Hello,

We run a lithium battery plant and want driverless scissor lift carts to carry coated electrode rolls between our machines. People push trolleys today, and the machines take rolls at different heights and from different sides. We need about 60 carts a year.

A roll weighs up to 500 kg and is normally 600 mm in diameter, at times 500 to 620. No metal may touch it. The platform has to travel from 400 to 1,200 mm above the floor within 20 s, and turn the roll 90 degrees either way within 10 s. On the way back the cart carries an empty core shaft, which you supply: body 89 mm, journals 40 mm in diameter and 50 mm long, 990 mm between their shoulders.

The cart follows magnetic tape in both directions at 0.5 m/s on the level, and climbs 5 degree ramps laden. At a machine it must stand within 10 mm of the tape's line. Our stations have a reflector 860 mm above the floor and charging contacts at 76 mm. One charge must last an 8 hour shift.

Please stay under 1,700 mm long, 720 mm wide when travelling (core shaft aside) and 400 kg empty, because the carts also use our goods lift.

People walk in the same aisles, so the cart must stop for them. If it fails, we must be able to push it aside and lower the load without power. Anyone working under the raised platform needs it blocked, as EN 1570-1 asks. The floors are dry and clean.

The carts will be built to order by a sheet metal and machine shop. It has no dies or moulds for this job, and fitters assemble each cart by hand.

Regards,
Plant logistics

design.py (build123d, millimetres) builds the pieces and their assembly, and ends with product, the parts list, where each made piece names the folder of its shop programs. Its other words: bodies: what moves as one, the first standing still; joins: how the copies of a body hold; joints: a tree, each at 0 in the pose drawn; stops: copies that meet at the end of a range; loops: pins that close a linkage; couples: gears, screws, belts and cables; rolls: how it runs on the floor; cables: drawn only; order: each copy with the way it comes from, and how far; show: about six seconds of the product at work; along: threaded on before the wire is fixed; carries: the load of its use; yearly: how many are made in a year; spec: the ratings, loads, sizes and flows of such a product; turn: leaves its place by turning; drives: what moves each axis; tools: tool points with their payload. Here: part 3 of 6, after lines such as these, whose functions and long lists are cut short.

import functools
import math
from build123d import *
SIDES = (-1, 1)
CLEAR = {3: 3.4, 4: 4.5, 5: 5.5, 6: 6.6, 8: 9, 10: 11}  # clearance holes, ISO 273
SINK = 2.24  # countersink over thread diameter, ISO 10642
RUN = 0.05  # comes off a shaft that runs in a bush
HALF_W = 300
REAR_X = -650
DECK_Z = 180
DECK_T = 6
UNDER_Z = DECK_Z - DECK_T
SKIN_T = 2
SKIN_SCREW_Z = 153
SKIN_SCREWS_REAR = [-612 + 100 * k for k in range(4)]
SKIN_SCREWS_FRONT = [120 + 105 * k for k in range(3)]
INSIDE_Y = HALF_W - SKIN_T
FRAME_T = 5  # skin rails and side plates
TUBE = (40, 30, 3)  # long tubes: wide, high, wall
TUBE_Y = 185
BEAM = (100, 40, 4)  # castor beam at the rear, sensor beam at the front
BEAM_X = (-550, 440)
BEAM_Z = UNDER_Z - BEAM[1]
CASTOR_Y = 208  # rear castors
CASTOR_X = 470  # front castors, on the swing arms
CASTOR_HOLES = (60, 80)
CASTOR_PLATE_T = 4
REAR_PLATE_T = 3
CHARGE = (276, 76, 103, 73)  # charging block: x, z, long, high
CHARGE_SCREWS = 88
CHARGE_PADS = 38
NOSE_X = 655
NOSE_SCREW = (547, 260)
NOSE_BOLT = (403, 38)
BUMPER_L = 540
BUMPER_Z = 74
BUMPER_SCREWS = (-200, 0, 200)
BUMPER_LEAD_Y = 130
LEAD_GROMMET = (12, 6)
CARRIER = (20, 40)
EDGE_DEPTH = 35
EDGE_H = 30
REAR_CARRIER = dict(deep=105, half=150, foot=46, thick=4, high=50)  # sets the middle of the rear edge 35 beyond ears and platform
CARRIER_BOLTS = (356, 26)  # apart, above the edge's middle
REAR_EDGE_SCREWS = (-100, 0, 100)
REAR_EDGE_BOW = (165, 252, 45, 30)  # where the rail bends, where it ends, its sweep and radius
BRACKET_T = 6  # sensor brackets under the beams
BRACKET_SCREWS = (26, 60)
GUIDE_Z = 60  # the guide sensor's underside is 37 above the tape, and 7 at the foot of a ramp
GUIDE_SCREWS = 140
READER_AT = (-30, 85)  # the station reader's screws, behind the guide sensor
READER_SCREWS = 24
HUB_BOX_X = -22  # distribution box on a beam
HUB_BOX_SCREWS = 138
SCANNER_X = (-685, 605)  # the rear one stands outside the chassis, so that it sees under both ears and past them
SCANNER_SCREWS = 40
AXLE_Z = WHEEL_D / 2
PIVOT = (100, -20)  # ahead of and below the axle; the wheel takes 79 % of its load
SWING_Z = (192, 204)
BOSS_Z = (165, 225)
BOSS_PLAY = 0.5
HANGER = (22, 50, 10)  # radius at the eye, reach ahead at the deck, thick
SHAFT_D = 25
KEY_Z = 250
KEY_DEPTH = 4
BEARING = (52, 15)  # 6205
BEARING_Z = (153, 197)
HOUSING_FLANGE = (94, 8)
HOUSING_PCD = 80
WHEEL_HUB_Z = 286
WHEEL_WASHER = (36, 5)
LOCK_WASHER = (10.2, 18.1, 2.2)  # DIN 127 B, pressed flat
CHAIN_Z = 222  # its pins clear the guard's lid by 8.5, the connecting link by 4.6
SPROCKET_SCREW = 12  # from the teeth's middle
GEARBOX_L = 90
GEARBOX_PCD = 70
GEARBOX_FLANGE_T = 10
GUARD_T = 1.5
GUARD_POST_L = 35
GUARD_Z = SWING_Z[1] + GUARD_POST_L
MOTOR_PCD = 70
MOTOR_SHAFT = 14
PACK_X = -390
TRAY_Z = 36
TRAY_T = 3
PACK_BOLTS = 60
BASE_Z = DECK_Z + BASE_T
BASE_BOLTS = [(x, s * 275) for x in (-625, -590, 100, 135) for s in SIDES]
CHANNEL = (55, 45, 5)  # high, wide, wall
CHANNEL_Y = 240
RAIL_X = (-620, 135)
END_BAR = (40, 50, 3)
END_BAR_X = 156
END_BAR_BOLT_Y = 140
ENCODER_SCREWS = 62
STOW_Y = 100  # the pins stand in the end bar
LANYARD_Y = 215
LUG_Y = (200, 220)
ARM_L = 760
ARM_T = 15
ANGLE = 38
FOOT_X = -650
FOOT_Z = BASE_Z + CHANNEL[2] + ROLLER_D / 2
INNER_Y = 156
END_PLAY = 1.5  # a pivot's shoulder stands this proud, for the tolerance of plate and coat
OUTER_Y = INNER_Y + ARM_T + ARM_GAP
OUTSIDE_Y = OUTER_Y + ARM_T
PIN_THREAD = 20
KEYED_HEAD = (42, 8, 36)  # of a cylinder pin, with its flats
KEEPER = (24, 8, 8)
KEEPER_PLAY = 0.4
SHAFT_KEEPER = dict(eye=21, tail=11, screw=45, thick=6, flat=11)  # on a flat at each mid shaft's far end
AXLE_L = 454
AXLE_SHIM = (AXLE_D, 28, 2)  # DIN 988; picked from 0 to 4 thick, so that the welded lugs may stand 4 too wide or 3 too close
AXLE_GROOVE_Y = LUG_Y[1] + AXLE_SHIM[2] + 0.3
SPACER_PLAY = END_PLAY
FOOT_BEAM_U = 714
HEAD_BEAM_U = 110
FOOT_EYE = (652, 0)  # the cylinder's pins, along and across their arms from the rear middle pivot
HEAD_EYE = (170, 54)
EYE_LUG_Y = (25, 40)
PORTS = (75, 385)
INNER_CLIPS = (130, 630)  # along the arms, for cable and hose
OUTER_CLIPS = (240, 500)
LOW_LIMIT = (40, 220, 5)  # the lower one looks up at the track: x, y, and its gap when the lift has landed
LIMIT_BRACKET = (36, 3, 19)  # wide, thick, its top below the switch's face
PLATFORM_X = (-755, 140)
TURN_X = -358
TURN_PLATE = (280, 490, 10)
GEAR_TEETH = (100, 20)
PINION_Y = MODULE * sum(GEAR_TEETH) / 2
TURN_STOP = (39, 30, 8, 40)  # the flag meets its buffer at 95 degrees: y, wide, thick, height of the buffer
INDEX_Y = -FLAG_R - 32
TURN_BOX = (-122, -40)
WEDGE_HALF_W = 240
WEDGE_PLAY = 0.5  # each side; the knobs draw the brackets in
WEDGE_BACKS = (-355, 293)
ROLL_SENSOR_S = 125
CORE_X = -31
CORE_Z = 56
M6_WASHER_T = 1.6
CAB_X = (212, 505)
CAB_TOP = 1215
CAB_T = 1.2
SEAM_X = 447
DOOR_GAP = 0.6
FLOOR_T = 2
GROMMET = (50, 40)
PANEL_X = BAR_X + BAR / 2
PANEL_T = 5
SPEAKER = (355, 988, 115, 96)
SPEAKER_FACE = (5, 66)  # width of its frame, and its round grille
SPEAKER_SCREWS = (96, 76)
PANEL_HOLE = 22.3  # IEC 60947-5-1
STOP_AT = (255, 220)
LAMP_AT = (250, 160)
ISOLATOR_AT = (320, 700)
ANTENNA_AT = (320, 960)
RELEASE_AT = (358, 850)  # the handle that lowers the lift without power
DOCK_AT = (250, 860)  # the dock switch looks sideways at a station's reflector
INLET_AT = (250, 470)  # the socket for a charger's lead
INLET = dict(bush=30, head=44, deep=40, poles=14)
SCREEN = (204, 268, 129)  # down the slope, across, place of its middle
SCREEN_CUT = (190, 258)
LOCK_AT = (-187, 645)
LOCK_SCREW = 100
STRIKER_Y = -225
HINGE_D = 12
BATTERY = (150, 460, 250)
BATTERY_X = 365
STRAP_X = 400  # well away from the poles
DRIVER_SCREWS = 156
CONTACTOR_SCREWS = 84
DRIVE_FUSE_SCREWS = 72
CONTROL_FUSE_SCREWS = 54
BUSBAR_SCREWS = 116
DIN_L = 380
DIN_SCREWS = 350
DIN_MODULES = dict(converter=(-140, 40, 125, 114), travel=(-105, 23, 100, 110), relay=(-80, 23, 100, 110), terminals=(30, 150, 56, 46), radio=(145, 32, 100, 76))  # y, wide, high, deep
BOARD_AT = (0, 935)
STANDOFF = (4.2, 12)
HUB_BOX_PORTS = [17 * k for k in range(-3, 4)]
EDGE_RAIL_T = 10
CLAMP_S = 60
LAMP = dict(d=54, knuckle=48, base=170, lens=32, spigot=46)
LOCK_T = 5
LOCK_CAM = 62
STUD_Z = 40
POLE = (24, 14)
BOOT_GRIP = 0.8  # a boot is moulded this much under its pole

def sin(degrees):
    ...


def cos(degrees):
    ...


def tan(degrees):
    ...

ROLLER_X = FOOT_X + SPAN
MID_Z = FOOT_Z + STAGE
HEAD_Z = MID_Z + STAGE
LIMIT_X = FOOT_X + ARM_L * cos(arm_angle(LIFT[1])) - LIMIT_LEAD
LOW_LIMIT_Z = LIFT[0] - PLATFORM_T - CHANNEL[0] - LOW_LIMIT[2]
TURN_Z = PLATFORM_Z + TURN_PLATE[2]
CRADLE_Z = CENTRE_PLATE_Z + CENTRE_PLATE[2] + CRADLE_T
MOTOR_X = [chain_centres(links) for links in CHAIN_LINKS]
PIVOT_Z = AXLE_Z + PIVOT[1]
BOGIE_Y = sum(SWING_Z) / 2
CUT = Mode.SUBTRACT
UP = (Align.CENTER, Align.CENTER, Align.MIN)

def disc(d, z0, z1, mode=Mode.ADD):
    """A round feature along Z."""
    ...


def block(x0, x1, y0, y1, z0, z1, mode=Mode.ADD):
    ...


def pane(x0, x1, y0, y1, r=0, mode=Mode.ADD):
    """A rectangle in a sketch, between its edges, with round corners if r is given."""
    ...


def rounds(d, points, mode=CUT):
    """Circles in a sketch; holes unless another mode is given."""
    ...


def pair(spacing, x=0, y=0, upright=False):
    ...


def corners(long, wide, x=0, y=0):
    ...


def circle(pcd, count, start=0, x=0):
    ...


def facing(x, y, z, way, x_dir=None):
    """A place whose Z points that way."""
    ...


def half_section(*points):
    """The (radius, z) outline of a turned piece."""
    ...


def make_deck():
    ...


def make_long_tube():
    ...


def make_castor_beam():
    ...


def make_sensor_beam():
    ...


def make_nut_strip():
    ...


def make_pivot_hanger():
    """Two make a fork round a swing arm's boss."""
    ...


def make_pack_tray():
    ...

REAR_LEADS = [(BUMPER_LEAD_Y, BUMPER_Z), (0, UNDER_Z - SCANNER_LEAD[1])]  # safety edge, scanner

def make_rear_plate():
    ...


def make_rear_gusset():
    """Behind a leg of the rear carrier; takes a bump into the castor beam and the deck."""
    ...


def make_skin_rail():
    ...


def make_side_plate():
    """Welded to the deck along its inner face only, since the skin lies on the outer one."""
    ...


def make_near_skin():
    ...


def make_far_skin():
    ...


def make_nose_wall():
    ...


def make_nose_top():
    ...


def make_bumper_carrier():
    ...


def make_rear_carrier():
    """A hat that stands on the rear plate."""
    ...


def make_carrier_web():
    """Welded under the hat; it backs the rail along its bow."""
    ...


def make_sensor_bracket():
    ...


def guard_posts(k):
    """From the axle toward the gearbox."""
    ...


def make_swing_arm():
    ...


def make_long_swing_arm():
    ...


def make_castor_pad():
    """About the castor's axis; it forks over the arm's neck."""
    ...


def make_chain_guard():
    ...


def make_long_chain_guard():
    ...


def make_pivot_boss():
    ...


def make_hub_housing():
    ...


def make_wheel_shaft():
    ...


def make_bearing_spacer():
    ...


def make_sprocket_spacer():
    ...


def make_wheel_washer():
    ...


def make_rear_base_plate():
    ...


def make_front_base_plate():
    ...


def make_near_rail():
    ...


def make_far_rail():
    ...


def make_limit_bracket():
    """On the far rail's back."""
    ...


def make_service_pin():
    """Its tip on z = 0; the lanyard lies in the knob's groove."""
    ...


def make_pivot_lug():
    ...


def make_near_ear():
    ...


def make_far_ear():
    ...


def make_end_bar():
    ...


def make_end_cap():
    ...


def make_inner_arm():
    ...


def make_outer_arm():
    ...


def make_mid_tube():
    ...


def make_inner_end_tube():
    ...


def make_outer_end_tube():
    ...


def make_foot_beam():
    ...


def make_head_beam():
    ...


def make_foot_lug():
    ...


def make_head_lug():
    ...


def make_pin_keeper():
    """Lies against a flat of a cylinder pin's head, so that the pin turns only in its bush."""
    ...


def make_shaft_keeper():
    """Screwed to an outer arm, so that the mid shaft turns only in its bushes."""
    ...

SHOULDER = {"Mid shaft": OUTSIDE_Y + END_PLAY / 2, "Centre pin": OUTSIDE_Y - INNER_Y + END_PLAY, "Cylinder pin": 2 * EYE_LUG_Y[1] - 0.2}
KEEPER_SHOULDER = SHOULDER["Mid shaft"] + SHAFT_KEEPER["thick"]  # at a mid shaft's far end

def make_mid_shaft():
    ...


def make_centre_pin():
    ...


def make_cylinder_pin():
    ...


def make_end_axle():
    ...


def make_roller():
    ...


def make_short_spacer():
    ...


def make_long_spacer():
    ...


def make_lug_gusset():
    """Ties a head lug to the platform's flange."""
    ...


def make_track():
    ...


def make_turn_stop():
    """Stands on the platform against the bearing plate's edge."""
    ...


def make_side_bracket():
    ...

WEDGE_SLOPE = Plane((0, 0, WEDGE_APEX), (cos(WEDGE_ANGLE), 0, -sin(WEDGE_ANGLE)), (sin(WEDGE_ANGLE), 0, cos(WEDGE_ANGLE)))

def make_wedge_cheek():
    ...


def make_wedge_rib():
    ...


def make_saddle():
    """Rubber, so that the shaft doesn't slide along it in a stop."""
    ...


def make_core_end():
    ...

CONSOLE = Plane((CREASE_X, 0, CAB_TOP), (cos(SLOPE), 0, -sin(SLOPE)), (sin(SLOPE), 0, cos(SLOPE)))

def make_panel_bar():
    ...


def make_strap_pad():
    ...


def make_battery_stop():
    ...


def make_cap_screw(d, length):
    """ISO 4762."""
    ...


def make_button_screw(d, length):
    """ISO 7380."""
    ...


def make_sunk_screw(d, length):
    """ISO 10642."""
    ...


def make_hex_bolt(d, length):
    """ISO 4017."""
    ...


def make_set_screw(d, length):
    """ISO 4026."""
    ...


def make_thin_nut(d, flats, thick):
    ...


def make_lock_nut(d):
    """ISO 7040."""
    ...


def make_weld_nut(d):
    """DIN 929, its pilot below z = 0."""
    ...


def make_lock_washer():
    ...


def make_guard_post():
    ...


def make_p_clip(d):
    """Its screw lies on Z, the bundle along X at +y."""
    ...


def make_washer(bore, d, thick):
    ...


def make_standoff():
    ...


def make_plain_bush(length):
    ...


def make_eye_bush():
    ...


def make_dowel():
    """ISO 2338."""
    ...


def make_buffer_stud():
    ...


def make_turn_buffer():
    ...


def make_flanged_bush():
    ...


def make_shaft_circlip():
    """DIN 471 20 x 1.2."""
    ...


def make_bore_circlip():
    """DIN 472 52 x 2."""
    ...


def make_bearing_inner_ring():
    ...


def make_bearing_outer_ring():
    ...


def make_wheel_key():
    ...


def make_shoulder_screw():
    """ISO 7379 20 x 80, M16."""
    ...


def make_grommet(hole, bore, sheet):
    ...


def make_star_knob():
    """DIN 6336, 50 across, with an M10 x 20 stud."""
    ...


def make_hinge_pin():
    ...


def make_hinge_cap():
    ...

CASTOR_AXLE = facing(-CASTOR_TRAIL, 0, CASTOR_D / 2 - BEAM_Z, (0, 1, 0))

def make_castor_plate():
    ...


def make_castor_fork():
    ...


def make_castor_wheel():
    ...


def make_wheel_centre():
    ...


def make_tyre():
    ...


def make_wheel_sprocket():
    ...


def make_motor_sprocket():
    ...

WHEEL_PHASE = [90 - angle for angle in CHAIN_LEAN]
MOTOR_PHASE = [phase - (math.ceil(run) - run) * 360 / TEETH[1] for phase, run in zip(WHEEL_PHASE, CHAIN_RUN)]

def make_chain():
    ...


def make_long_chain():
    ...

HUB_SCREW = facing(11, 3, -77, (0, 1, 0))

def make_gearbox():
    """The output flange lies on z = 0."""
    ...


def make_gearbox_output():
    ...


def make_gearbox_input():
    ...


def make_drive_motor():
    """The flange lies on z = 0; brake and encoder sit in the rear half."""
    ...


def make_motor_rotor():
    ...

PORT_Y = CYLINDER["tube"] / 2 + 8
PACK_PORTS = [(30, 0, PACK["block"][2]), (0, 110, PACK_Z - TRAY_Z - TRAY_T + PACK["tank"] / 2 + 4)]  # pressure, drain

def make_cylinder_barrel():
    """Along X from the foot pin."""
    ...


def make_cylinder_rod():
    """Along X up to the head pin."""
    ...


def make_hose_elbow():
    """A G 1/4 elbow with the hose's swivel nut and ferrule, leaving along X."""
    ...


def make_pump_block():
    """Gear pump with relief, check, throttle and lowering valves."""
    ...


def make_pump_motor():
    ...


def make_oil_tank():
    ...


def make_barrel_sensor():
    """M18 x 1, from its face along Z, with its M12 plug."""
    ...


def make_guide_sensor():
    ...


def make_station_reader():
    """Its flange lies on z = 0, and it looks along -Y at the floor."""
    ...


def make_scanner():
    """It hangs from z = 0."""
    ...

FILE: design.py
def make_junction_box():
    """Seven M12 sockets with their plugs toward -x."""
    with BuildPart() as box:
        with BuildSketch():
            RectangleRounded(30, HUB_BOX_SCREWS + 12, 4)
            rounds(CLEAR[4], pair(HUB_BOX_SCREWS, upright=True))
        extrude(amount=4)
        Box(30, 124, 22, align=UP)
        with Locations(*[facing(-15, y, 12, (-1, 0, 0)) for y in HUB_BOX_PORTS]):
            disc(14, 0, 20)
    return box.part


def make_height_encoder():
    with BuildPart() as encoder:
        with BuildSketch():
            RectangleRounded(END_BAR[0] - 12, ENCODER_SCREWS + 12, 3)
            rounds(CLEAR[3], pair(ENCODER_SCREWS, upright=True))
        extrude(amount=4)
        with BuildSketch():
            RectangleRounded(END_BAR[0], 50, 4)
        extrude(amount=48)
        with Locations((PLATFORM_X[1] + 1 - END_BAR_X, 0)):
            disc(8, 48, 58)  # the wire's guide
        with Locations(facing(0, 25, 28, (0, 1, 0))):
            disc(14, 0, 2)
    return encoder.part


def make_edge_rail():
    with BuildPart() as rail:
        with BuildSketch():
            Rectangle(BUMPER_L, EDGE_H)
            rounds(6, [(y, 0) for y in BUMPER_SCREWS])
        extrude(amount=EDGE_RAIL_T)
    return rail.part


def make_safety_edge():
    with BuildPart() as edge:
        with BuildSketch(Plane.YZ) as section:
            pane(-EDGE_H / 2, EDGE_H / 2, EDGE_RAIL_T, EDGE_DEPTH)
            fillet(section.vertices().group_by(Axis.Y)[-1], 12)
        extrude(amount=BUMPER_L / 2, both=True)
    return edge.part


def bowed(back, face, nose=0):
    """The layer of the rear edge between these depths, swept along its bow."""
    knee, tip, angle, radius = REAR_EDGE_BOW
    end = (knee - tip) * tan(angle)
    with BuildPart() as layer:
        with BuildLine() as bow:
            FilletPolyline((-tip, 0, end), (-knee, 0, 0), (knee, 0, 0), (tip, 0, end), radius=radius)
        with BuildSketch(Plane((-tip, 0, end), (0, 1, 0), (cos(angle), 0, sin(angle)))) as section:
            pane(-EDGE_H / 2, EDGE_H / 2, back, face)
            if nose:
                fillet(section.vertices().group_by(Axis.Y)[-1], nose)
        sweep(path=bow.line)
    return layer.part


def make_rear_edge_rail():
    with BuildPart() as rail:
        add(bowed(0, EDGE_RAIL_T))
        with Locations(*[(y, 0) for y in REAR_EDGE_SCREWS]):
            disc(6, 0, EDGE_RAIL_T, CUT)
    return rail.part


def make_rear_safety_edge():
    return bowed(EDGE_RAIL_T, EDGE_DEPTH, 12)


def make_charging_block():
    """Its back lies on z = 0."""
    with BuildPart() as part:
        with BuildSketch():
            RectangleRounded(*CHARGE[2:], 2)
        extrude(amount=6)
        with BuildSketch():
            RectangleRounded(60, 36, 5)
        extrude(amount=-12)
        with Locations(*pair(CHARGE_PADS)):
            block(-9, 9, -18, 18, 3, 6, CUT)
            disc(10, -12, 3, CUT)
        with Locations(*[(x, y, 6) for x, y in pair(CHARGE_SCREWS)]):
            CounterSinkHole(CLEAR[5] / 2, 5 * SINK / 2, counter_sink_angle=90)
    return part.part


def make_charging_contact():
    with BuildPart() as contact:
        block(-9, 9, -18, 18, 3, 6.5)
        disc(10, -24, 3)
    return contact.part


# ---------------------------------------------------------------- Console and cabinet fittings, bought

SCREEN_BODY = (SCREEN_CUT[0] - 2, SCREEN_CUT[1] - 2, 34)
SCREEN_GLASS = (160, 212)
CLAMP_Z = (-20, -12)
OPERATOR_DEEP = 48


def make_screen():
    with BuildPart() as screen:
        with BuildSketch():
            RectangleRounded(*SCREEN[:2], 6)
        extrude(amount=6)
        chamfer(screen.edges().group_by(Axis.Z)[-1], 2)
        with BuildSketch():
            RectangleRounded(*SCREEN_BODY[:2], 3)
        extrude(amount=-SCREEN_BODY[2])
        with Locations((0, 0, 4)):
            Box(SCREEN_GLASS[0] + 2.4, SCREEN_GLASS[1] + 2.4, 2, align=UP, mode=CUT)
        with Locations(*corners(2 * CLAMP_S, SCREEN_BODY[1])):
            block(-7.1, 7.1, -4, 4, *CLAMP_Z, CUT)  # for the clamps
    return screen.part


def make_screen_glass():
    with BuildPart() as glass:
        with Locations((0, 0, 4)):
            Box(*SCREEN_GLASS, 1, align=UP)
    return glass.part


def make_screen_clamp():
    with BuildPart() as clamp:
        block(-7, 7, -4, 13, *CLAMP_Z)
        with Locations((0, 8)):
            disc(4, *CLAMP_Z, CUT)
    return clamp.part


def operator(collar):
    """The body of a 22 mm control, IEC 60947-5-1: collar, M22 x 1.5 bush, contacts and terminals."""
    with BuildPart() as body:
        disc(29.5, 0, collar)
        chamfer(body.edges().group_by(Axis.Z)[-1], 1)
        disc(22, -18, 0)
        disc(20, 8 - OPERATOR_DEEP, -18)
        block(-7, 7, -5, 5, -OPERATOR_DEEP, 8 - OPERATOR_DEEP)
    return body.part


def make_button_body():
    with BuildPart() as body:
        add(operator(11))
        disc(23, 4, 11, CUT)
    return body.part


def make_button_lens():
    with BuildPart() as lens:
        disc(23, 4, 14)
        fillet(lens.edges().group_by(Axis.Z)[-1], 2.5)
    return lens.part


def make_legend_plate():
    with BuildPart() as plate:
        with BuildSketch():
            pane(-15, 32, -15, 15, 3)
            Circle(PANEL_HOLE / 2, mode=CUT)
        extrude(amount=1)
    return plate.part


def make_selector():
    with BuildPart() as selector:
        add(operator(11))
        disc(23, 11, 15)
        with BuildSketch():
            SlotOverall(27, 7)
        extrude(amount=28)
    return selector.part


def make_stop_body():
    return operator(11)


def make_stop_head():
    with BuildPart() as head:
        revolve(half_section((0, 11), (11, 11), (11, 23), (20, 27), (20, 39), (0, 39)), Axis.Z)
        fillet(head.edges().group_by(Axis.Z)[-1], 6)
    return head.part


def make_lamp_base():
    with BuildPart() as base:
        disc(46, 0, 6)
        disc(30, 6, 86)
        with Locations((0, 0, LAMP["knuckle"])):
            Sphere(27)  # folding knuckle
        disc(LAMP["d"], 86, LAMP["base"])
        disc(LAMP["spigot"], LAMP["base"] - 6, LAMP["base"], CUT)
        disc(22, -14, 0)
    return base.part


def make_lamp_lens():
    with BuildPart() as lens:
        disc(LAMP["d"], 0, LAMP["lens"])
        chamfer(lens.edges().filter_by(GeomType.CIRCLE), 1)
        disc(LAMP["spigot"], -5, 0)
        disc(LAMP["spigot"], LAMP["lens"] - 6, LAMP["lens"], CUT)
    return lens.part


def make_lamp_cap():
    with BuildPart() as cap:
        disc(LAMP["d"], 0, 7)
        fillet(cap.edges().group_by(Axis.Z)[-1], 3)
        disc(LAMP["spigot"], -5, 0)
    return cap.part


def make_speaker():
    frame, grille = SPEAKER_FACE
    with BuildPart() as speaker:
        with BuildSketch():
            RectangleRounded(*SPEAKER[2:], 4)
        extrude(amount=8)
        chamfer(speaker.edges().group_by(Axis.Z)[-1], 1.5)
        disc(76, -35, 0)
        with BuildSketch(Plane.XY.offset(8)):
            RectangleRounded(SPEAKER[2] - 2 * frame, SPEAKER[3] - 2 * frame, 2)
            Circle(grille / 2, mode=CUT)
        extrude(amount=-1.5, mode=CUT)
        with BuildSketch(Plane.XY.offset(8)):
            with GridLocations(0, 5, 1, 11):
                Rectangle(grille, 2)
            Circle(grille / 2 - 3, mode=Mode.INTERSECT)
        extrude(amount=-3, mode=CUT)
        with Locations(*corners(*SPEAKER_SCREWS)):
            disc(4, 0, 6, CUT)
    return speaker.part


def make_isolator():
    """Its neck passes through the wall from inside, on z = 0."""
    with BuildPart() as body:
        with BuildSketch(Plane.XY.offset(-CAB_T)):
            RectangleRounded(56, 56, 8)
        extrude(amount=-36)
        disc(22, -CAB_T, 10)
        disc(12, -8, 10, CUT)
        with Locations(*pair(28)):
            disc(10, -55, -30)
    return body.part


def make_isolator_key():
    with BuildPart() as key:
        with BuildSketch(Plane.XY.offset(10)):
            SlotOverall(50, 14, rotation=90)
        extrude(amount=16)
        fillet(key.edges().group_by(Axis.Z)[-1], 3)
        disc(12, -8, 10)
    return key.part


def make_charging_socket():
    """With its cap on."""
    bush, head, deep, poles = INLET.values()
    with BuildPart() as inlet:
        disc(head - 6, 0, 20)
        fillet(inlet.edges().group_by(Axis.Z)[-1], 3)
        disc(head, 0, 4)
        disc(bush, 12 - deep, 0)
        with Locations(*pair(poles, upright=True)):
            disc(10, -deep, 0)
    return inlet.part


def make_antenna():
    with BuildPart() as antenna:
        disc(50, 0, 15)
        fillet(antenna.edges().group_by(Axis.Z)[-1], 8)
        disc(22, -12, 0)
    return antenna.part


def make_release_body():
    """Its neck passes through the wall from inside, on z = 0; a pulley in it turns the cable toward +Y."""
    with BuildPart() as body:
        with BuildSketch(Plane.XY.offset(-CAB_T)):
            pane(-16, 16, -16, 40, 6)
        extrude(amount=-36)
        disc(22, -CAB_T, 10)
        disc(8, -20, 10, CUT)
    return body.part


def make_release_handle():
    with BuildPart() as handle:
        with Locations(facing(0, 0, 32, (0, 1, 0))):
            disc(14, -32, 32)
        fillet(handle.edges().filter_by(GeomType.CIRCLE), 4)
        disc(12, 10, 32)
        disc(8, -20, 10)
    return handle.part


def make_lock_body():
    """The spindle lies on Z and the door's face on z = 0."""
    with BuildPart() as body:
        with BuildSketch():
            pane(-15, 15, -130, 20, 8)
        extrude(amount=LOCK_T)
        disc(22, 8 - LOCK_CAM, 0)
        with Locations((0, -LOCK_SCREW)):
            disc(5, 0, LOCK_T, CUT)
        disc(12.1, -LOCK_CAM, LOCK_T, CUT)
    return body.part


LOCK_CAM_Z = SEAM_X - 1 - FLOOR_T - 0.2 - CAB_X[1]


def make_lock_handle():
    with BuildPart() as handle:
        with BuildSketch(Plane.XY.offset(LOCK_T + 0.1)):
            pane(-11, 11, -120, 12, 8)
        extrude(amount=7)
        fillet(handle.edges().group_by(Axis.Z)[-1], 2.5)
        disc(12, LOCK_CAM_Z, LOCK_T + 0.1)
        block(-4, 4, -4, 4, LOCK_CAM_Z - 2.8, LOCK_CAM_Z)
        disc(6, LOCK_CAM_Z - 3, LOCK_CAM_Z + 10, CUT)
    return handle.part


def make_lock_cam():
    with BuildPart() as cam:
        with BuildSketch(Plane.XY.offset(LOCK_CAM_Z)):
            pane(STRIKER_Y - LOCK_AT[0] - 14, 11, -10, 10, 6)
            Rectangle(8, 8, mode=CUT)
        extrude(amount=-3)
        disc(20, LOCK_CAM_Z, 7.9 - LOCK_CAM)
        disc(12, LOCK_CAM_Z, 7.9 - LOCK_CAM, CUT)
    return cam.part


# ---------------------------------------------------------------- Electrics, bought

BATTERY_POLES = pair(340, -35, upright=True)


def make_battery():
    with BuildPart() as battery:
        with BuildSketch():
            RectangleRounded(*BATTERY[:2], 6)
        extrude(amount=BATTERY[2])
        chamfer(battery.edges().group_by(Axis.Z)[-1], 3)
        with Locations(*BATTERY_POLES):
            disc(POLE[0], BATTERY[2], BATTERY[2] + POLE[1])
        with Locations((BATTERY_POLES[0][0], 0)):
            disc(16, BATTERY[2], BATTERY[2] + 10)  # socket of the management board
    return battery.part


def make_pole_boot():
    """Covers a pole and its lug; the cable leaves along X."""
    d, high = POLE
    with BuildPart() as boot:
        disc(d + 5, 0, high + 3)
        fillet(boot.edges().group_by(Axis.Z)[-1], 2)
        with Locations(facing(0, 0, high / 2 + 1, (1, 0, 0))):
            disc(13, 0, d)
            disc(9.4, 0, d, CUT)
        disc(d - BOOT_GRIP, 0, high, CUT)
    return boot.part


def make_servo_driver():
    with BuildPart() as driver:
        with BuildSketch():
            RectangleRounded(100, DRIVER_SCREWS + 14, 3)
            rounds(CLEAR[4], pair(DRIVER_SCREWS, upright=True))
        extrude(amount=4)
        block(-50, 50, -68, 68, 4, 42)
        with GridLocations(12, 0, 8, 1):
            block(-1, 1, -40, 40, 42, 50)  # fins
        block(-42, 42, -66, -50, 42, 56)  # supply, motor and brake terminals
        block(-42, 42, 52, 64, 42, 52)  # encoder and bus sockets
    return driver.part


def make_contactor():
    with BuildPart() as contactor:
        with BuildSketch():
            SlotOverall(CONTACTOR_SCREWS + 16, 30, rotation=90)
            rounds(CLEAR[4], pair(CONTACTOR_SCREWS, upright=True))
        extrude(amount=4)
        disc(58, 0, 58)
        with Locations(*pair(28)):
            disc(14, 58, 72)
    return contactor.part


def stud_block(studs):
    with BuildPart() as part:
        with BuildSketch():
            RectangleRounded(BUSBAR_SCREWS + 14, 30, 4)
            rounds(CLEAR[4], pair(BUSBAR_SCREWS))
        extrude(amount=4)
        Box(102, 30, 24, align=UP)
        with Locations(*[(x, 0) for x in studs]):
            disc(12, 24, STUD_Z)
    return part.part


FUSE_STUDS = (-30, 30)
BUSBAR_STUDS = (-40, -20, 0, 20, 40)


def make_fuse():
    with BuildPart() as fuse:
        add(stud_block(FUSE_STUDS))
        block(-18, 18, -9, 9, 24, 34)
    return fuse.part


DRIVE_FUSE_STUDS = [(18, 0), (-18, -12), (-18, 12)]  # feed, near drive, far drive
DRIVE_FUSE_Z = 34


def make_drive_fuses():
    with BuildPart() as holder:
        with BuildSketch():
            SlotOverall(DRIVE_FUSE_SCREWS + 12, 16)
            rounds(CLEAR[4], pair(DRIVE_FUSE_SCREWS))
        extrude(amount=4)
        Box(58, 46, 18, align=UP)
        with Locations(*DRIVE_FUSE_STUDS):
            disc(10, 18, DRIVE_FUSE_Z)
        with Locations(*pair(24, upright=True)):
            block(-8, 8, -6, 6, 18, 26)
    return holder.part


CONTROL_FUSE_STUDS = (12, -12)  # feed, converter


def make_control_fuse():
    with BuildPart() as holder:
        with BuildSketch():
            SlotOverall(CONTROL_FUSE_SCREWS + 12, 16)
            rounds(CLEAR[4], pair(CONTROL_FUSE_SCREWS))
        extrude(amount=4)
        Box(42, 20, 18, align=UP)
        with Locations(*[(y, 0) for y in CONTROL_FUSE_STUDS]):
            disc(10, 18, DRIVE_FUSE_Z)
        block(-5, 5, -6, 6, 18, 26)
    return holder.part


def make_busbar():
    return stud_block(BUSBAR_STUDS)


def make_din_rail():
    """EN 60715, 35 x 7.5."""
    with BuildPart() as rail:
        with BuildSketch(Plane.YZ):
            pane(-13.5, 13.5, 0, 7.5)
            pane(-17.5, 17.5, 6.5, 7.5)
            pane(-12.5, 12.5, 1, 7.5, mode=CUT)
        extrude(amount=DIN_L / 2, both=True)
        with Locations(*pair(DIN_SCREWS)):
            disc(CLEAR[4], 0, 1, CUT)
    return rail.part


def make_rail_module(kind):
    _, wide, high, deep = DIN_MODULES[kind]
    with BuildPart() as module:
        with BuildSketch(Plane.YZ) as section:
            pane(-high / 2, high / 2, 4.5, deep)
            chamfer(section.vertices().group_by(Axis.Y)[-1], 10)
            Polygon((-18, 4.5), (18, 4.5), (17, 6.4), (17.5, 6.4), (17.5, 7.5), (-17.5, 7.5), (-17.5, 6.4), (-17, 6.4), align=None, mode=CUT)  # clips on the rail
        extrude(amount=wide / 2, both=True)
    return module.part


# ---------------------------------------------------------------- Places

def on(place, points, z=0, flip=False):
    """Places at these points of another place; flipped ones have their Z turned over."""
    return [place * Location((x, y, z), (180 * flip, 0, 0)) for x, y in points]


def each(parents, *places):
    return [parent * place for parent in parents for place in places]


def across(frames, u, y, way):
    """On both sides of each frame, y from the middle, with Z pointing outward (way 1) or inward (-1)."""
    return [frame * facing(u, s * y, 0, (0, s * way, 0)) for frame in frames for s in SIDES]


def lean(x, z, angle):
    return Location((x, 0, z), (0, -angle, 0))


HOME = Location()
FLIP = Rot(180, 0, 0)
FLANKS = [facing(0, -HALF_W, 0, (0, -1, 0)), facing(0, HALF_W, 0, (0, 1, 0)) * FLIP]  # both are seen from the near side
INNER_FLANKS = [facing(0, FRAME_T - INSIDE_Y, 0, (0, -1, 0)), facing(0, INSIDE_Y, 0, (0, -1, 0))]
BEAMS = [Location((BEAM_X[0], 0, 0), 180), Pos(BEAM_X[1], 0, 0)]
CASTORS = [Pos(x, s * y, BEAM_Z) for x, y in ((BEAM_X[0], CASTOR_Y), (CASTOR_X, BOGIE_Y)) for s in SIDES]
BUMPERS = [facing(REAR_X, 0, BUMPER_Z, (-1, 0, 0), (0, -1, 0)), facing(NOSE_X, 0, BUMPER_Z, (1, 0, 0))]
EDGES = [bumper * Pos(0, 0, deep) for bumper, deep in zip(BUMPERS, (REAR_CARRIER["deep"], CARRIER[0]))]
GUIDES = each(BEAMS, facing(BEAM[0] / 2, 0, GUIDE_Z, (1, 0, 0)))
READER = BEAMS[0] * facing(BEAM[0] / 2 - BRACKET_T, *READER_AT, (-1, 0, 0), (0, -1, 0))
SCANNERS = [Location((SCANNER_X[0], 0, UNDER_Z), 180), Pos(SCANNER_X[1], 0, UNDER_Z)]
REAR_PLATE = BUMPERS[0] * Pos(0, -BUMPER_Z, -REAR_PLATE_T)
CHARGER = facing(CHARGE[0], -INSIDE_Y, CHARGE[1], (0, -1, 0))
POWER_PACK = Pos(PACK_X, 0, TRAY_Z + TRAY_T)

UNITS = [facing(0, 0, AXLE_Z, (0, s, 0), (-1, 0, 0)) for s in SIDES]  # X toward the gearbox
SWING_ARMS = [facing(0, y, AXLE_Z, (0, -1, 0)) for y in (-SWING_Z[0], SWING_Z[1])]
WHEELS = [unit * Rot(0, 0, phase) for unit, phase in zip(UNITS, WHEEL_PHASE)]
GEARBOXES = [facing(-x, s * SWING_Z[0], AXLE_Z, (0, s, 0), (-s, 0, 0)) for x, s in zip(MOTOR_X, SIDES)]
MOTORS = each(GEARBOXES, Pos(0, 0, -GEARBOX_L))
OUTPUTS = [unit * Location((x, 0, SWING_Z[0]), phase) for unit, x, phase in zip(UNITS, MOTOR_X, MOTOR_PHASE)]
MOTOR_SPROCKETS = each(OUTPUTS, Pos(0, 0, CHAIN_Z - SWING_Z[0]) * FLIP)
PIVOTS = [facing(PIVOT[0], s * BOSS_Z[0], PIVOT_Z, (0, s, 0)) for s in SIDES]
FORKS = each(PIVOTS, Pos(0, 0, -HANGER[2]))
POSTS = [facing(-x, s * SWING_Z[1], AXLE_Z + y, (0, s, 0)) for k, s in enumerate(SIDES) for x, y in guard_posts(k)]

LOWER_INNER = lean(ROLLER_X, MID_Z, 180 + ANGLE)
LOWER_OUTER = lean(FOOT_X, MID_Z, -ANGLE)
UPPER_INNER = lean(FOOT_X, MID_Z, ANGLE)
UPPER_OUTER = lean(ROLLER_X, MID_Z, 180 - ANGLE)
INNERS, OUTERS = [LOWER_INNER, UPPER_INNER], [LOWER_OUTER, UPPER_OUTER]
FIXED_ENDS, ROLLING_ENDS = [LOWER_INNER, UPPER_OUTER], [LOWER_OUTER, UPPER_INNER]
EYES = [frame * facing(u, 0, v, (0, -1, 0)) for frame, (u, v) in ((LOWER_OUTER, FOOT_EYE), (UPPER_INNER, HEAD_EYE))]
THRUST = (EYES[1].position - EYES[0].position).normalized()
BARREL, ROD = (lean(eye.position.X, eye.position.Z, math.degrees(math.atan2(THRUST.Z, THRUST.X))) for eye in EYES)
ELBOWS = [BARREL * facing(x, -PORT_Y, 0, (0, -1, 0)) * Rot(0, 0, angle) for x, angle in zip(PORTS, (90, 70))] + [POWER_PACK * Location(port, angle) for port, angle in zip(PACK_PORTS, (0, 180))]

LUG_PLACES = [facing(FOOT_X, y, z, (0, -1, 0), (way, 0, 0)) for z, way in ((FOOT_Z, 1), (HEAD_Z, -1)) for y in (-LUG_Y[0], LUG_Y[1])]
SHAFT_KEEPERS = each(OUTERS, facing(0, OUTSIDE_Y + SHAFT_KEEPER["thick"], 0, (0, -1, 0)))
NUT_SEATS = each(OUTERS, facing(0, -SHOULDER["Mid shaft"], 0, (0, -1, 0)), facing(0, KEEPER_SHOULDER, 0, (0, 1, 0))) + across(OUTERS, ARM_L / 2, INNER_Y - END_PLAY, -1) + each(EYES, Pos(0, 0, EYE_LUG_Y[1]))
CABLE_CLIPS = [LOWER_INNER * facing(u, INNER_Y, 0, (0, -1, 0), (-1, 0, 0)) for u in INNER_CLIPS[::-1]] + [UPPER_OUTER * facing(u, OUTSIDE_Y, 0, (0, 1, 0)) for u in OUTER_CLIPS]
HOSE_CLIP = LOWER_INNER * facing(INNER_CLIPS[1], -INNER_Y, 0, (0, 1, 0))
LIMITS = [facing(*LOW_LIMIT[:2], LOW_LIMIT_Z, (0, 0, -1)), facing(LIMIT_X, AXLE_L / 2 + 4, BASE_Z + CHANNEL[0] / 2, (0, 1, 0))]
LIMIT_NUTS = [*each(LIMITS[:1], Pos(0, 0, LIMIT_BRACKET[2]) * FLIP, Pos(0, 0, sum(LIMIT_BRACKET[1:]))), LIMITS[1] * Pos(0, 0, CHANNEL_Y - LIMITS[1].position.Y)]
STOWED = on(HOME, pair(2 * STOW_Y, END_BAR_X, upright=True), BASE_Z + END_BAR[2])
LANYARDS = on(HOME, pair(2 * LANYARD_Y, END_BAR_X, upright=True), BASE_Z + END_BAR[1])
ENCODER = Pos(END_BAR_X, 0, BASE_Z + END_BAR[1])

TURNTABLE = Pos(TURN_X, 0, TURN_Z)
PINION = TURNTABLE * Location((0, PINION_Y, 0), 180 / GEAR_TEETH[1])
INDEX = TURNTABLE * facing(0, INDEX_Y, 40, (0, -1, 0))
TURN_STOPS = [TURNTABLE * facing(s * (TURN_PLATE[0] + TURN_STOP[1]) / 2, TURN_STOP[0] + TURN_STOP[2], 0, (0, -1, 0)) for s in SIDES]
TURN_BUFFERS = each(TURN_STOPS, Pos(0, TURN_STOP[3], TURN_STOP[2]))
JUNCTIONS = each(BEAMS, Pos(HUB_BOX_X, 0, BEAM_Z) * FLIP) + [TURNTABLE * Pos(*TURN_BOX)]
TRAY = Pos(TURN_X, 0, CRADLE_Z)
WEDGES = [TRAY * Pos(WEDGE_BACKS[0], 0, 0), TRAY * Location((WEDGE_BACKS[1], 0, 0), 180)]
SLOPES = each(WEDGES, WEDGE_SLOPE.location)
BRACKET_Y = WEDGE_HALF_W + WEDGE_PLAY
ROLL_SENSOR = SLOPES[0] * Pos(ROLL_SENSOR_S, 0, 0)
CORE = TRAY * facing(CORE_X, 0, CORE_Z, (0, 1, 0))

CABINET_TOP = Pos(0, 0, CAB_TOP)
PANEL = facing(PANEL_X + PANEL_T, 0, 0, (1, 0, 0))
SCREEN_PLACE = CONSOLE.location * Pos(SCREEN[2], 0, 0)
CLAMPS = [SCREEN_PLACE * Location((x, y, 0), 90 - math.copysign(90, y)) for x, y in corners(2 * CLAMP_S, SCREEN_BODY[1])]
STOPS = on(CABINET_TOP, pair(2 * STOP_AT[1], STOP_AT[0], upright=True), 1)
STACK_LIGHT = CABINET_TOP * Pos(*LAMP_AT)
SPEAKER_PLACE = FLANKS[0] * Pos(*SPEAKER[:2])
ISOLATOR, ANTENNA, RELEASE, DOCK_SENSOR, INLET_PLACE = (facing(x, HALF_W, z, (0, 1, 0)) for x, z in (ISOLATOR_AT, ANTENNA_AT, RELEASE_AT, DOCK_AT, INLET_AT))
LOCK = facing(CAB_X[1], *LOCK_AT, (1, 0, 0))
HINGE_AT = (SEAM_X + DOOR_GAP / 2, HALF_W + HINGE_D / 2)
BATTERY_PLACE = Pos(BATTERY_X, 0, DECK_Z + FLOOR_T)
BOOTS = on(BATTERY_PLACE, BATTERY_POLES, BATTERY[2])
STRAP_PLACE = Pos(STRAP_X, 0, DECK_Z + FLOOR_T)
BOARD_PLACE = PANEL * Pos(*BOARD_AT, STANDOFF[1] - PANEL_T)
M30_NUT = (30, 36, 5)
M22_NUT = (22, 27, 3)
M18_NUT = (18, 24, 4)
BEHIND = Pos(0, 0, -CAB_T) * FLIP

if __name__ == "__main__":
    skin_screws = [(x, SKIN_SCREW_Z) for x in SKIN_SCREWS_REAR + SKIN_SCREWS_FRONT]
    both_flanks = lambda points: on(FLANKS[0], points) + on(FLANKS[1], points, flip=True)
    long_tube, pivot_hanger, skin_rail, side_plate = make_long_tube(), make_pivot_hanger(), make_skin_rail(), make_side_plate()
    sensor_bracket, guide_sensor, service_pin, eye_bush, pin_keeper = make_sensor_bracket(), make_guide_sensor(), make_service_pin(), make_eye_bush(), make_pin_keeper()
    castor_plate, castor_fork, castor_wheel, junction_box, charging_contact = make_castor_plate(), make_castor_fork(), make_castor_wheel(), make_junction_box(), make_charging_contact()
    castor_pad, pivot_boss, pivot_washer, hub_housing, wheel_shaft = make_castor_pad(), make_pivot_boss(), make_washer(17, 30, 3), make_hub_housing(), make_wheel_shaft()
    bearing_spacer, sprocket_spacer, wheel_key = make_bearing_spacer(), make_sprocket_spacer(), make_wheel_key()
    inner_ring, outer_ring, bore_circlip, shoulder_screw, swing_bush = make_bearing_inner_ring(), make_bearing_outer_ring(), make_bore_circlip(), make_shoulder_screw(), make_plain_bush(25)
    wheel_centre, tyre, wheel_sprocket, motor_sprocket = make_wheel_centre(), make_tyre(), make_wheel_sprocket(), make_motor_sprocket()
    gearbox, gearbox_output, gearbox_input, drive_motor, motor_rotor = make_gearbox(), make_gearbox_output(), make_gearbox_input(), make_drive_motor(), make_motor_rotor()
    wheel_washer, set_screw, sensor_nut, panel_nut = make_wheel_washer(), make_set_screw(6, 12), make_thin_nut(*M18_NUT), make_thin_nut(*M22_NUT)
    pivot_lug, end_bush, inner_arm, outer_arm, mid_tube, inner_end_tube = make_pivot_lug(), make_plain_bush(20), make_inner_arm(), make_outer_arm(), make_mid_tube(), make_inner_end_tube()
    foot_lug, head_lug, flanged_bush, mid_shaft, centre_pin, cylinder_pin = make_foot_lug(), make_head_lug(), make_flanged_bush(), make_mid_shaft(), make_centre_pin(), make_cylinder_pin()
    pin_washer, lock_nut, end_axle, roller, short_spacer, long_spacer = make_washer(21, 37, 3), make_lock_nut(PIN_THREAD), make_end_axle(), make_roller(), make_short_spacer(), make_long_spacer()
    shaft_circlip, hose_elbow, barrel_sensor, track, side_bracket = make_shaft_circlip(), make_hose_elbow(), make_barrel_sensor(), make_track(), make_side_bracket()
    wedge_cheek, star_knob, large_washer, saddle, core_end = make_wedge_cheek(), make_star_knob(), make_washer(6.4, 18, M6_WASHER_T), make_saddle(), make_core_end()
    grommet, panel_bar, standoff, servo_driver, contactor, screen_clamp = make_grommet(*GROMMET, FLOOR_T), make_panel_bar(), make_standoff(), make_servo_driver(), make_contactor(), make_screen_clamp()
    button_body, button_lens, legend_plate, selector, stop_body, stop_head = make_button_body(), make_button_lens(), make_legend_plate(), make_selector(), make_stop_body(), make_stop_head()
    lamp_lens, hinge_pin, hinge_cap, wedge_rib, lug_gusset = make_lamp_lens(), make_hinge_pin(), make_hinge_cap(), make_wedge_rib(), make_lug_gusset()
    nut_strip, guard_post, lock_washer, end_cap = make_nut_strip(), make_guard_post(), make_lock_washer(), make_end_cap()
    dowel, turn_stop, buffer_stud, turn_buffer = make_dowel(), make_turn_stop(), make_buffer_stud(), make_turn_buffer()
    battery_stop, strap_pad, pole_boot = make_battery_stop(), make_strap_pad(), make_pole_boot()
    gearbox_washer, cable_clip, shaft_keeper, axle_shim = make_washer(5.3, 10, 1), make_p_clip(8), make_shaft_keeper(), make_washer(*AXLE_SHIM)
    rear_gusset, rear_grommet, scanner = make_rear_gusset(), make_grommet(*LEAD_GROMMET, REAR_PLATE_T), make_scanner()
    carrier_bolts = pair(CARRIER_BOLTS[0], y=CARRIER_BOLTS[1])
    gearbox_bolts = lambda z, flip=False: [p for g in GEARBOXES for p in on(g, circle(GEARBOX_PCD, 4, 45), z, flip)]
    assembly = Compound(children=[
        Pos(0, 0, UNDER_Z) * make_deck(),  # Deck-1
        *[facing(BEAM_X[0] + BEAM[0] / 2, s * TUBE_Y, UNDER_Z - TUBE[1] / 2, (1, 0, 0)) * long_tube for s in SIDES],  # Long tube
        BEAMS[0] * Pos(0, 0, UNDER_Z - BEAM[1] / 2) * make_castor_beam(),  # Castor beam-1
        BEAMS[1] * Pos(0, 0, UNDER_Z - BEAM[1] / 2) * make_sensor_beam(),  # Sensor beam-1
        *[p * nut_strip for c in CASTORS[:2] for p in on(c, pair(CASTOR_HOLES[0]), BEAM[2])],  # Nut strip
        *[p * make_weld_nut(8) for p in on(HOME, BASE_BOLTS, UNDER_Z, True)],  # Deck nut
        *[facing(PIVOT[0], s * y + HANGER[2] / 2, PIVOT_Z, (0, -1, 0)) * pivot_hanger for s in SIDES for y in (BOSS_Z[0] - HANGER[2] / 2, BOSS_Z[1] + HANGER[2] / 2)],  # Pivot hanger
        Pos(PACK_X, 0, TRAY_Z) * make_pack_tray(),  # Pack tray-1
        REAR_PLATE * make_rear_plate(),  # Rear plate-1
        *[facing(0, s * (REAR_CARRIER["half"] + REAR_CARRIER["thick"] / 2), 0, (0, -1, 0)) * rear_gusset for s in SIDES],  # Rear gusset
        *[p * make_weld_nut(8) for p in on(BUMPERS[0], carrier_bolts, -REAR_PLATE_T, True)],  # Carrier nut
        *[p * skin_rail for p in INNER_FLANKS],  # Skin rail
        *[p * side_plate for p in INNER_FLANKS],  # Side plate
        HOME * make_near_skin(),  # Near skin-1
        HOME * make_far_skin(),  # Far skin-1
        *[p * make_button_screw(5, 8) for p in both_flanks(skin_screws)],  # Skin screw
        HOME * make_nose_wall(),  # Nose wall-1
        Pos(0, 0, DECK_Z) * make_nose_top(),  # Nose top-1
        *[p * make_button_screw(5, 8) for p in on(HOME, pair(2 * NOSE_SCREW[1], NOSE_SCREW[0], upright=True), DECK_Z + SKIN_T)],  # Nose screw
        *[p * make_button_screw(5, 8) for p in both_flanks([NOSE_BOLT])],  # Nose bolt
        BUMPERS[0] * make_rear_carrier(),  # Rear carrier-1
        Location((REAR_X, 0, BUMPER_Z - EDGE_H / 2), 90) * make_carrier_web(),  # Carrier web-1
        *[p * make_hex_bolt(8, 16) for p in on(BUMPERS[0], carrier_bolts, REAR_CARRIER["thick"])],  # Carrier bolt
        BUMPERS[1] * make_bumper_carrier(),  # Bumper carrier-1
        *[p * rear_grommet for p in on(REAR_PLATE, REAR_LEADS)],  # Rear grommet
        BUMPERS[1] * Pos(BUMPER_LEAD_Y, 0, -SKIN_T) * make_grommet(*LEAD_GROMMET, SKIN_T),  # Nose grommet-1
        EDGES[0] * make_rear_edge_rail(),  # Rear edge rail-1
        EDGES[0] * make_rear_safety_edge(),  # Rear safety edge-1
        *[p * make_cap_screw(6, 12) for p in on(EDGES[0], [(y, 0) for y in REAR_EDGE_SCREWS], -REAR_CARRIER["thick"], True)],  # Rear edge screw
        EDGES[1] * make_edge_rail(),  # Edge rail-1
        EDGES[1] * make_safety_edge(),  # Safety edge-1
        *[p * make_cap_screw(6, 30) for p in on(BUMPERS[1], [(y, 0) for y in BUMPER_SCREWS], -SKIN_T, True)],  # Bumper screw
        *[p * castor_plate for p in CASTORS],  # Castor plate
        *[p * castor_fork for p in CASTORS],  # Castor fork
        *[p * castor_wheel for p in each(CASTORS, CASTOR_AXLE)],  # Castor wheel
        *[p * make_hex_bolt(8, 16) for c in CASTORS for p in on(c, corners(*CASTOR_HOLES), -CASTOR_PLATE_T, True)],  # Castor bolt
        *[p * sensor_bracket for p in BEAMS],  # Sensor bracket
        *[p * make_cap_screw(4, 10) for b in BEAMS for p in on(b, pair(2 * BRACKET_SCREWS[1], BRACKET_SCREWS[0], upright=True), BEAM_Z - BRACKET_T, True)],  # Bracket screw
        *[p * guide_sensor for p in GUIDES],  # Guide sensor
        *[p * make_cap_screw(4, 25) for g in GUIDES for p in on(g, pair(GUIDE_SCREWS), 17)],  # Guide screw
        READER * make_station_reader(),  # Station reader-1
        *[p * make_cap_screw(4, 10) for p in on(READER, pair(READER_SCREWS), 5)],  # Reader screw
        *[p * scanner for p in SCANNERS],  # Scanner
        *[p * make_sunk_screw(4, 12) for place in SCANNERS for p in on(place, pair(SCANNER_SCREWS, upright=True), DECK_T)],  # Scanner screw
        *[p * junction_box for p in JUNCTIONS],  # Junction box
        *[p * make_cap_screw(4, 10) for j in JUNCTIONS for p in on(j, pair(HUB_BOX_SCREWS, upright=True), 4)],  # Junction screw
        CHARGER * make_charging_block(),  # Charging block-1
        *[p * charging_contact for p in on(CHARGER, pair(CHARGE_PADS))],  # Charging contact
        *[p * make_sunk_screw(5, 12) for p in on(CHARGER, pair(CHARGE_SCREWS), 6)],  # Charging screw
        POWER_PACK * make_pump_block(),  # Pump block-1
        POWER_PACK * make_pump_motor(),  # Pump motor-1
        POWER_PACK * make_oil_tank(),  # Oil tank-1
        *[p * make_hex_bolt(10, 20) for p in on(POWER_PACK, pair(PACK_BOLTS), -TRAY_T, True)],  # Pack bolt

        SWING_ARMS[0] * make_swing_arm(),  # Swing arm-1
        SWING_ARMS[1] * make_long_swing_arm(),  # Long swing arm-1
        *[p * castor_pad for p in CASTORS[2:]],  # Castor pad
        *[p * pivot_boss for p in each(PIVOTS, Pos(0, 0, BOSS_PLAY))],  # Pivot boss
        *[p * swing_bush for p in each(PIVOTS, Pos(0, 0, BOSS_PLAY), Pos(0, 0, BOSS_Z[1] - BOSS_Z[0] - BOSS_PLAY) * FLIP)],  # Swing bush
        *[p * shoulder_screw for p in FORKS],  # Shoulder screw
        *[p * pivot_washer for p in each(FORKS, FLIP)],  # Pivot washer
        *[p * make_lock_nut(16) for p in each(FORKS, FLIP * Pos(0, 0, 3))],  # Pivot nut
        *[p * hub_housing for p in UNITS],  # Hub housing
        *[p * make_cap_screw(6, 20) for u in UNITS for p in on(u, circle(HOUSING_PCD, 4, 45), SWING_Z[0] - HOUSING_FLANGE[1], True)],  # Housing screw
        *[p * outer_ring for p in each(UNITS, *(Pos(0, 0, z) for z in BEARING_Z))],  # Bearing outer ring
        *[p * inner_ring for p in each(UNITS, *(Pos(0, 0, z) for z in BEARING_Z))],  # Bearing inner ring
        *[p * bore_circlip for p in each(UNITS, Pos(0, 0, BEARING_Z[0]) * FLIP)],  # Bore circlip
        *[p * wheel_shaft for p in WHEELS],  # Wheel shaft
        *[p * bearing_spacer for p in each(UNITS, Pos(0, 0, BEARING_Z[0] + BEARING[1]))],  # Bearing spacer
        *[p * sprocket_spacer for p in each(UNITS, Pos(0, 0, BEARING_Z[1] + BEARING[1]))],  # Sprocket spacer
        *[p * wheel_key for p in each(WHEELS, facing(SHAFT_D / 2 - KEY_DEPTH, 0, KEY_Z, (1, 0, 0), (0, 0, 1)))],  # Wheel key
        *[p * wheel_sprocket for p in each(WHEELS, Pos(0, 0, CHAIN_Z))],  # Wheel sprocket
        *[p * wheel_centre for p in WHEELS],  # Wheel centre
        *[p * tyre for p in WHEELS],  # Tyre
        *[p * wheel_washer for p in each(UNITS, Pos(0, 0, WHEEL_HUB_Z))],  # Wheel washer
        *[p * lock_washer for p in each(UNITS, Pos(0, 0, WHEEL_HUB_Z + WHEEL_WASHER[1]))],  # Lock washer
        *[p * make_hex_bolt(10, 25) for p in each(UNITS, Pos(0, 0, WHEEL_HUB_Z + WHEEL_WASHER[1] + LOCK_WASHER[2]))],  # Wheel bolt
        *[p * gearbox for p in GEARBOXES],  # Gearbox
        *[p * gearbox_output for p in OUTPUTS],  # Gearbox output
        *[p * gearbox_input for p in GEARBOXES],  # Gearbox input
        *[p * gearbox_washer for p in gearbox_bolts(SWING_Z[1] - SWING_Z[0])],  # Gearbox washer
        *[p * make_hex_bolt(5, 30) for p in gearbox_bolts(SWING_Z[1] - SWING_Z[0] + 1)],  # Gearbox screw
        *[p * make_lock_nut(5) for p in gearbox_bolts(-GEARBOX_FLANGE_T, True)],  # Gearbox nut
        *[p * make_cap_screw(4, 12) for p in each(GEARBOXES, HUB_SCREW)],  # Hub screw
        *[p * drive_motor for p in MOTORS],  # Drive motor
        *[p * motor_rotor for p in MOTORS],  # Motor rotor
        *[p * make_cap_screw(5, 20) for m in MOTORS for p in on(m, circle(MOTOR_PCD, 4, 45), -8, True)],  # Motor screw
        *[p * motor_sprocket for p in MOTOR_SPROCKETS],  # Motor sprocket
        *[p * set_screw for p in each(MOTOR_SPROCKETS, facing(MOTOR_SHAFT / 2 + 14, 0, SPROCKET_SCREW, (1, 0, 0)))],  # Set screw
        UNITS[0] * Pos(0, 0, CHAIN_Z) * make_chain(),  # Chain-1
        UNITS[1] * Pos(0, 0, CHAIN_Z) * make_long_chain(),  # Long chain-1
        *[p * guard_post for p in POSTS],  # Guard post
        UNITS[0] * Pos(0, 0, GUARD_Z) * make_chain_guard(),  # Chain guard-1
        UNITS[1] * Pos(0, 0, GUARD_Z) * make_long_chain_guard(),  # Long chain guard-1
        *[p * make_button_screw(5, 8) for p in each(POSTS, Pos(0, 0, GUARD_POST_L + GUARD_T))],  # Guard screw

        Pos(0, 0, DECK_Z) * make_rear_base_plate(),  # Rear base plate-1
        Pos(0, 0, DECK_Z) * make_front_base_plate(),  # Front base plate-1
        facing(RAIL_X[0], -CHANNEL_Y, BASE_Z + CHANNEL[0] / 2, (0, 1, 0)) * make_near_rail(),  # Near rail-1
        facing(RAIL_X[0], CHANNEL_Y, BASE_Z + CHANNEL[0] / 2, (0, -1, 0)) * make_far_rail(),  # Far rail-1
        Pos(LOW_LIMIT[0], 0, 0) * make_limit_bracket(),  # Limit bracket-1
        *[p * pivot_lug for p in LUG_PLACES],  # Pivot lug
        *[p * end_bush for p in LUG_PLACES],  # Lug bush
        HOME * make_near_ear(),  # Near ear-1
        HOME * make_far_ear(),  # Far ear-1
        *[p * make_cap_screw(8, 30) for p in on(HOME, BASE_BOLTS, BASE_Z)],  # Base bolt
        Pos(END_BAR_X, 0, BASE_Z + END_BAR[1] / 2) * make_end_bar(),  # End bar-1
        *[p * end_cap for p in across([Pos(END_BAR_X, 0, BASE_Z + END_BAR[1] / 2)], 0, CHANNEL_Y, -1)],  # End cap
        *[p * make_cap_screw(8, 16) for p in on(HOME, pair(2 * END_BAR_BOLT_Y, END_BAR_X, upright=True), BASE_Z + END_BAR[2])],  # End bar bolt
        ENCODER * make_height_encoder(),  # Height encoder-1
        *[p * make_cap_screw(3, 8) for p in on(ENCODER, pair(ENCODER_SCREWS, upright=True), 4)],  # Encoder screw
        *[p * barrel_sensor for p in LIMITS],  # Limit switch
        *[p * sensor_nut for p in LIMIT_NUTS],  # Limit nut
        *[p * service_pin for p in STOWED],  # Service pin
        *[p * make_cap_screw(4, 10) for p in LANYARDS],  # Lanyard screw

        *[p * inner_arm for p in across(INNERS, 0, INNER_Y, 1)],  # Inner arm
        *[p * outer_arm for p in across(OUTERS, 0, OUTER_Y, 1)],  # Outer arm
        *[p * mid_tube for p in across(INNERS, 0, INNER_Y, -1)[::2]],  # Mid tube
        *[p * inner_end_tube for p in across(INNERS, ARM_L, INNER_Y, -1)[::2]],  # Inner end tube
        UPPER_OUTER * facing(ARM_L, -OUTER_Y, 0, (0, 1, 0)) * make_outer_end_tube(),  # Outer end tube-1
        LOWER_OUTER * facing(FOOT_BEAM_U, -OUTER_Y, 0, (0, 1, 0)) * make_foot_beam(),  # Foot beam-1
        UPPER_INNER * facing(HEAD_BEAM_U, -INNER_Y, 0, (0, 1, 0)) * make_head_beam(),  # Head beam-1
        *[EYES[0] * Pos(0, 0, z) * foot_lug for z in (EYE_LUG_Y[0], -EYE_LUG_Y[1])],  # Foot lug
        *[EYES[1] * Pos(0, 0, z) * head_lug for z in (EYE_LUG_Y[0], -EYE_LUG_Y[1])],  # Head lug
        *[p * pin_keeper for p in each(EYES, Pos(0, -KEYED_HEAD[2] / 2 - KEEPER_PLAY, -EYE_LUG_Y[1] - KEEPER[2]))],  # Pin keeper
        *[p * flanged_bush for f in INNERS for u in (0, ARM_L / 2) for p in across([f], u, INNER_Y + ARM_T, 1)],  # Flanged bush
        *[p * mid_shaft for p in each(OUTERS, facing(0, 0, 0, (0, -1, 0)))],  # Mid shaft
        *[p * shaft_keeper for p in SHAFT_KEEPERS],  # Shaft keeper
        *[p * make_cap_screw(8, 20) for p in each(SHAFT_KEEPERS, Pos(SHAFT_KEEPER["screw"], 0, 0) * FLIP)],  # Keeper screw
        *[p * centre_pin for p in across(OUTERS, ARM_L / 2, OUTSIDE_Y, -1)],  # Centre pin
        *[p * cylinder_pin for p in each(EYES, Pos(0, 0, -EYE_LUG_Y[1]))],  # Cylinder pin
        *[p * pin_washer for p in NUT_SEATS],  # Pin washer
        *[p * lock_nut for p in each(NUT_SEATS, Pos(0, 0, 3))],  # Lock nut
        *[p * end_axle for p in each(FIXED_ENDS + ROLLING_ENDS, facing(ARM_L, 0, 0, (0, -1, 0)))],  # End axle
        *[p * long_spacer for p in across(INNERS, ARM_L, INNER_Y + ARM_T + SPACER_PLAY / 2, 1)],  # Long spacer
        *[p * short_spacer for p in across(OUTERS, ARM_L, OUTSIDE_Y + SPACER_PLAY / 2, 1)],  # Short spacer
        *[p * roller for p in across(ROLLING_ENDS, ARM_L, LUG_Y[0], 1)],  # Roller
        *[p * end_bush for p in across(ROLLING_ENDS, ARM_L, LUG_Y[0], 1)],  # Roller bush
        *[p * axle_shim for p in across(FIXED_ENDS + ROLLING_ENDS, ARM_L, LUG_Y[1], 1)],  # Axle shim
        *[p * shaft_circlip for p in across(FIXED_ENDS + ROLLING_ENDS, ARM_L, AXLE_GROOVE_Y + RUN, 1)],  # Axle circlip
        BARREL * make_cylinder_barrel(),  # Cylinder barrel-1
        ROD * make_cylinder_rod(),  # Cylinder rod-1
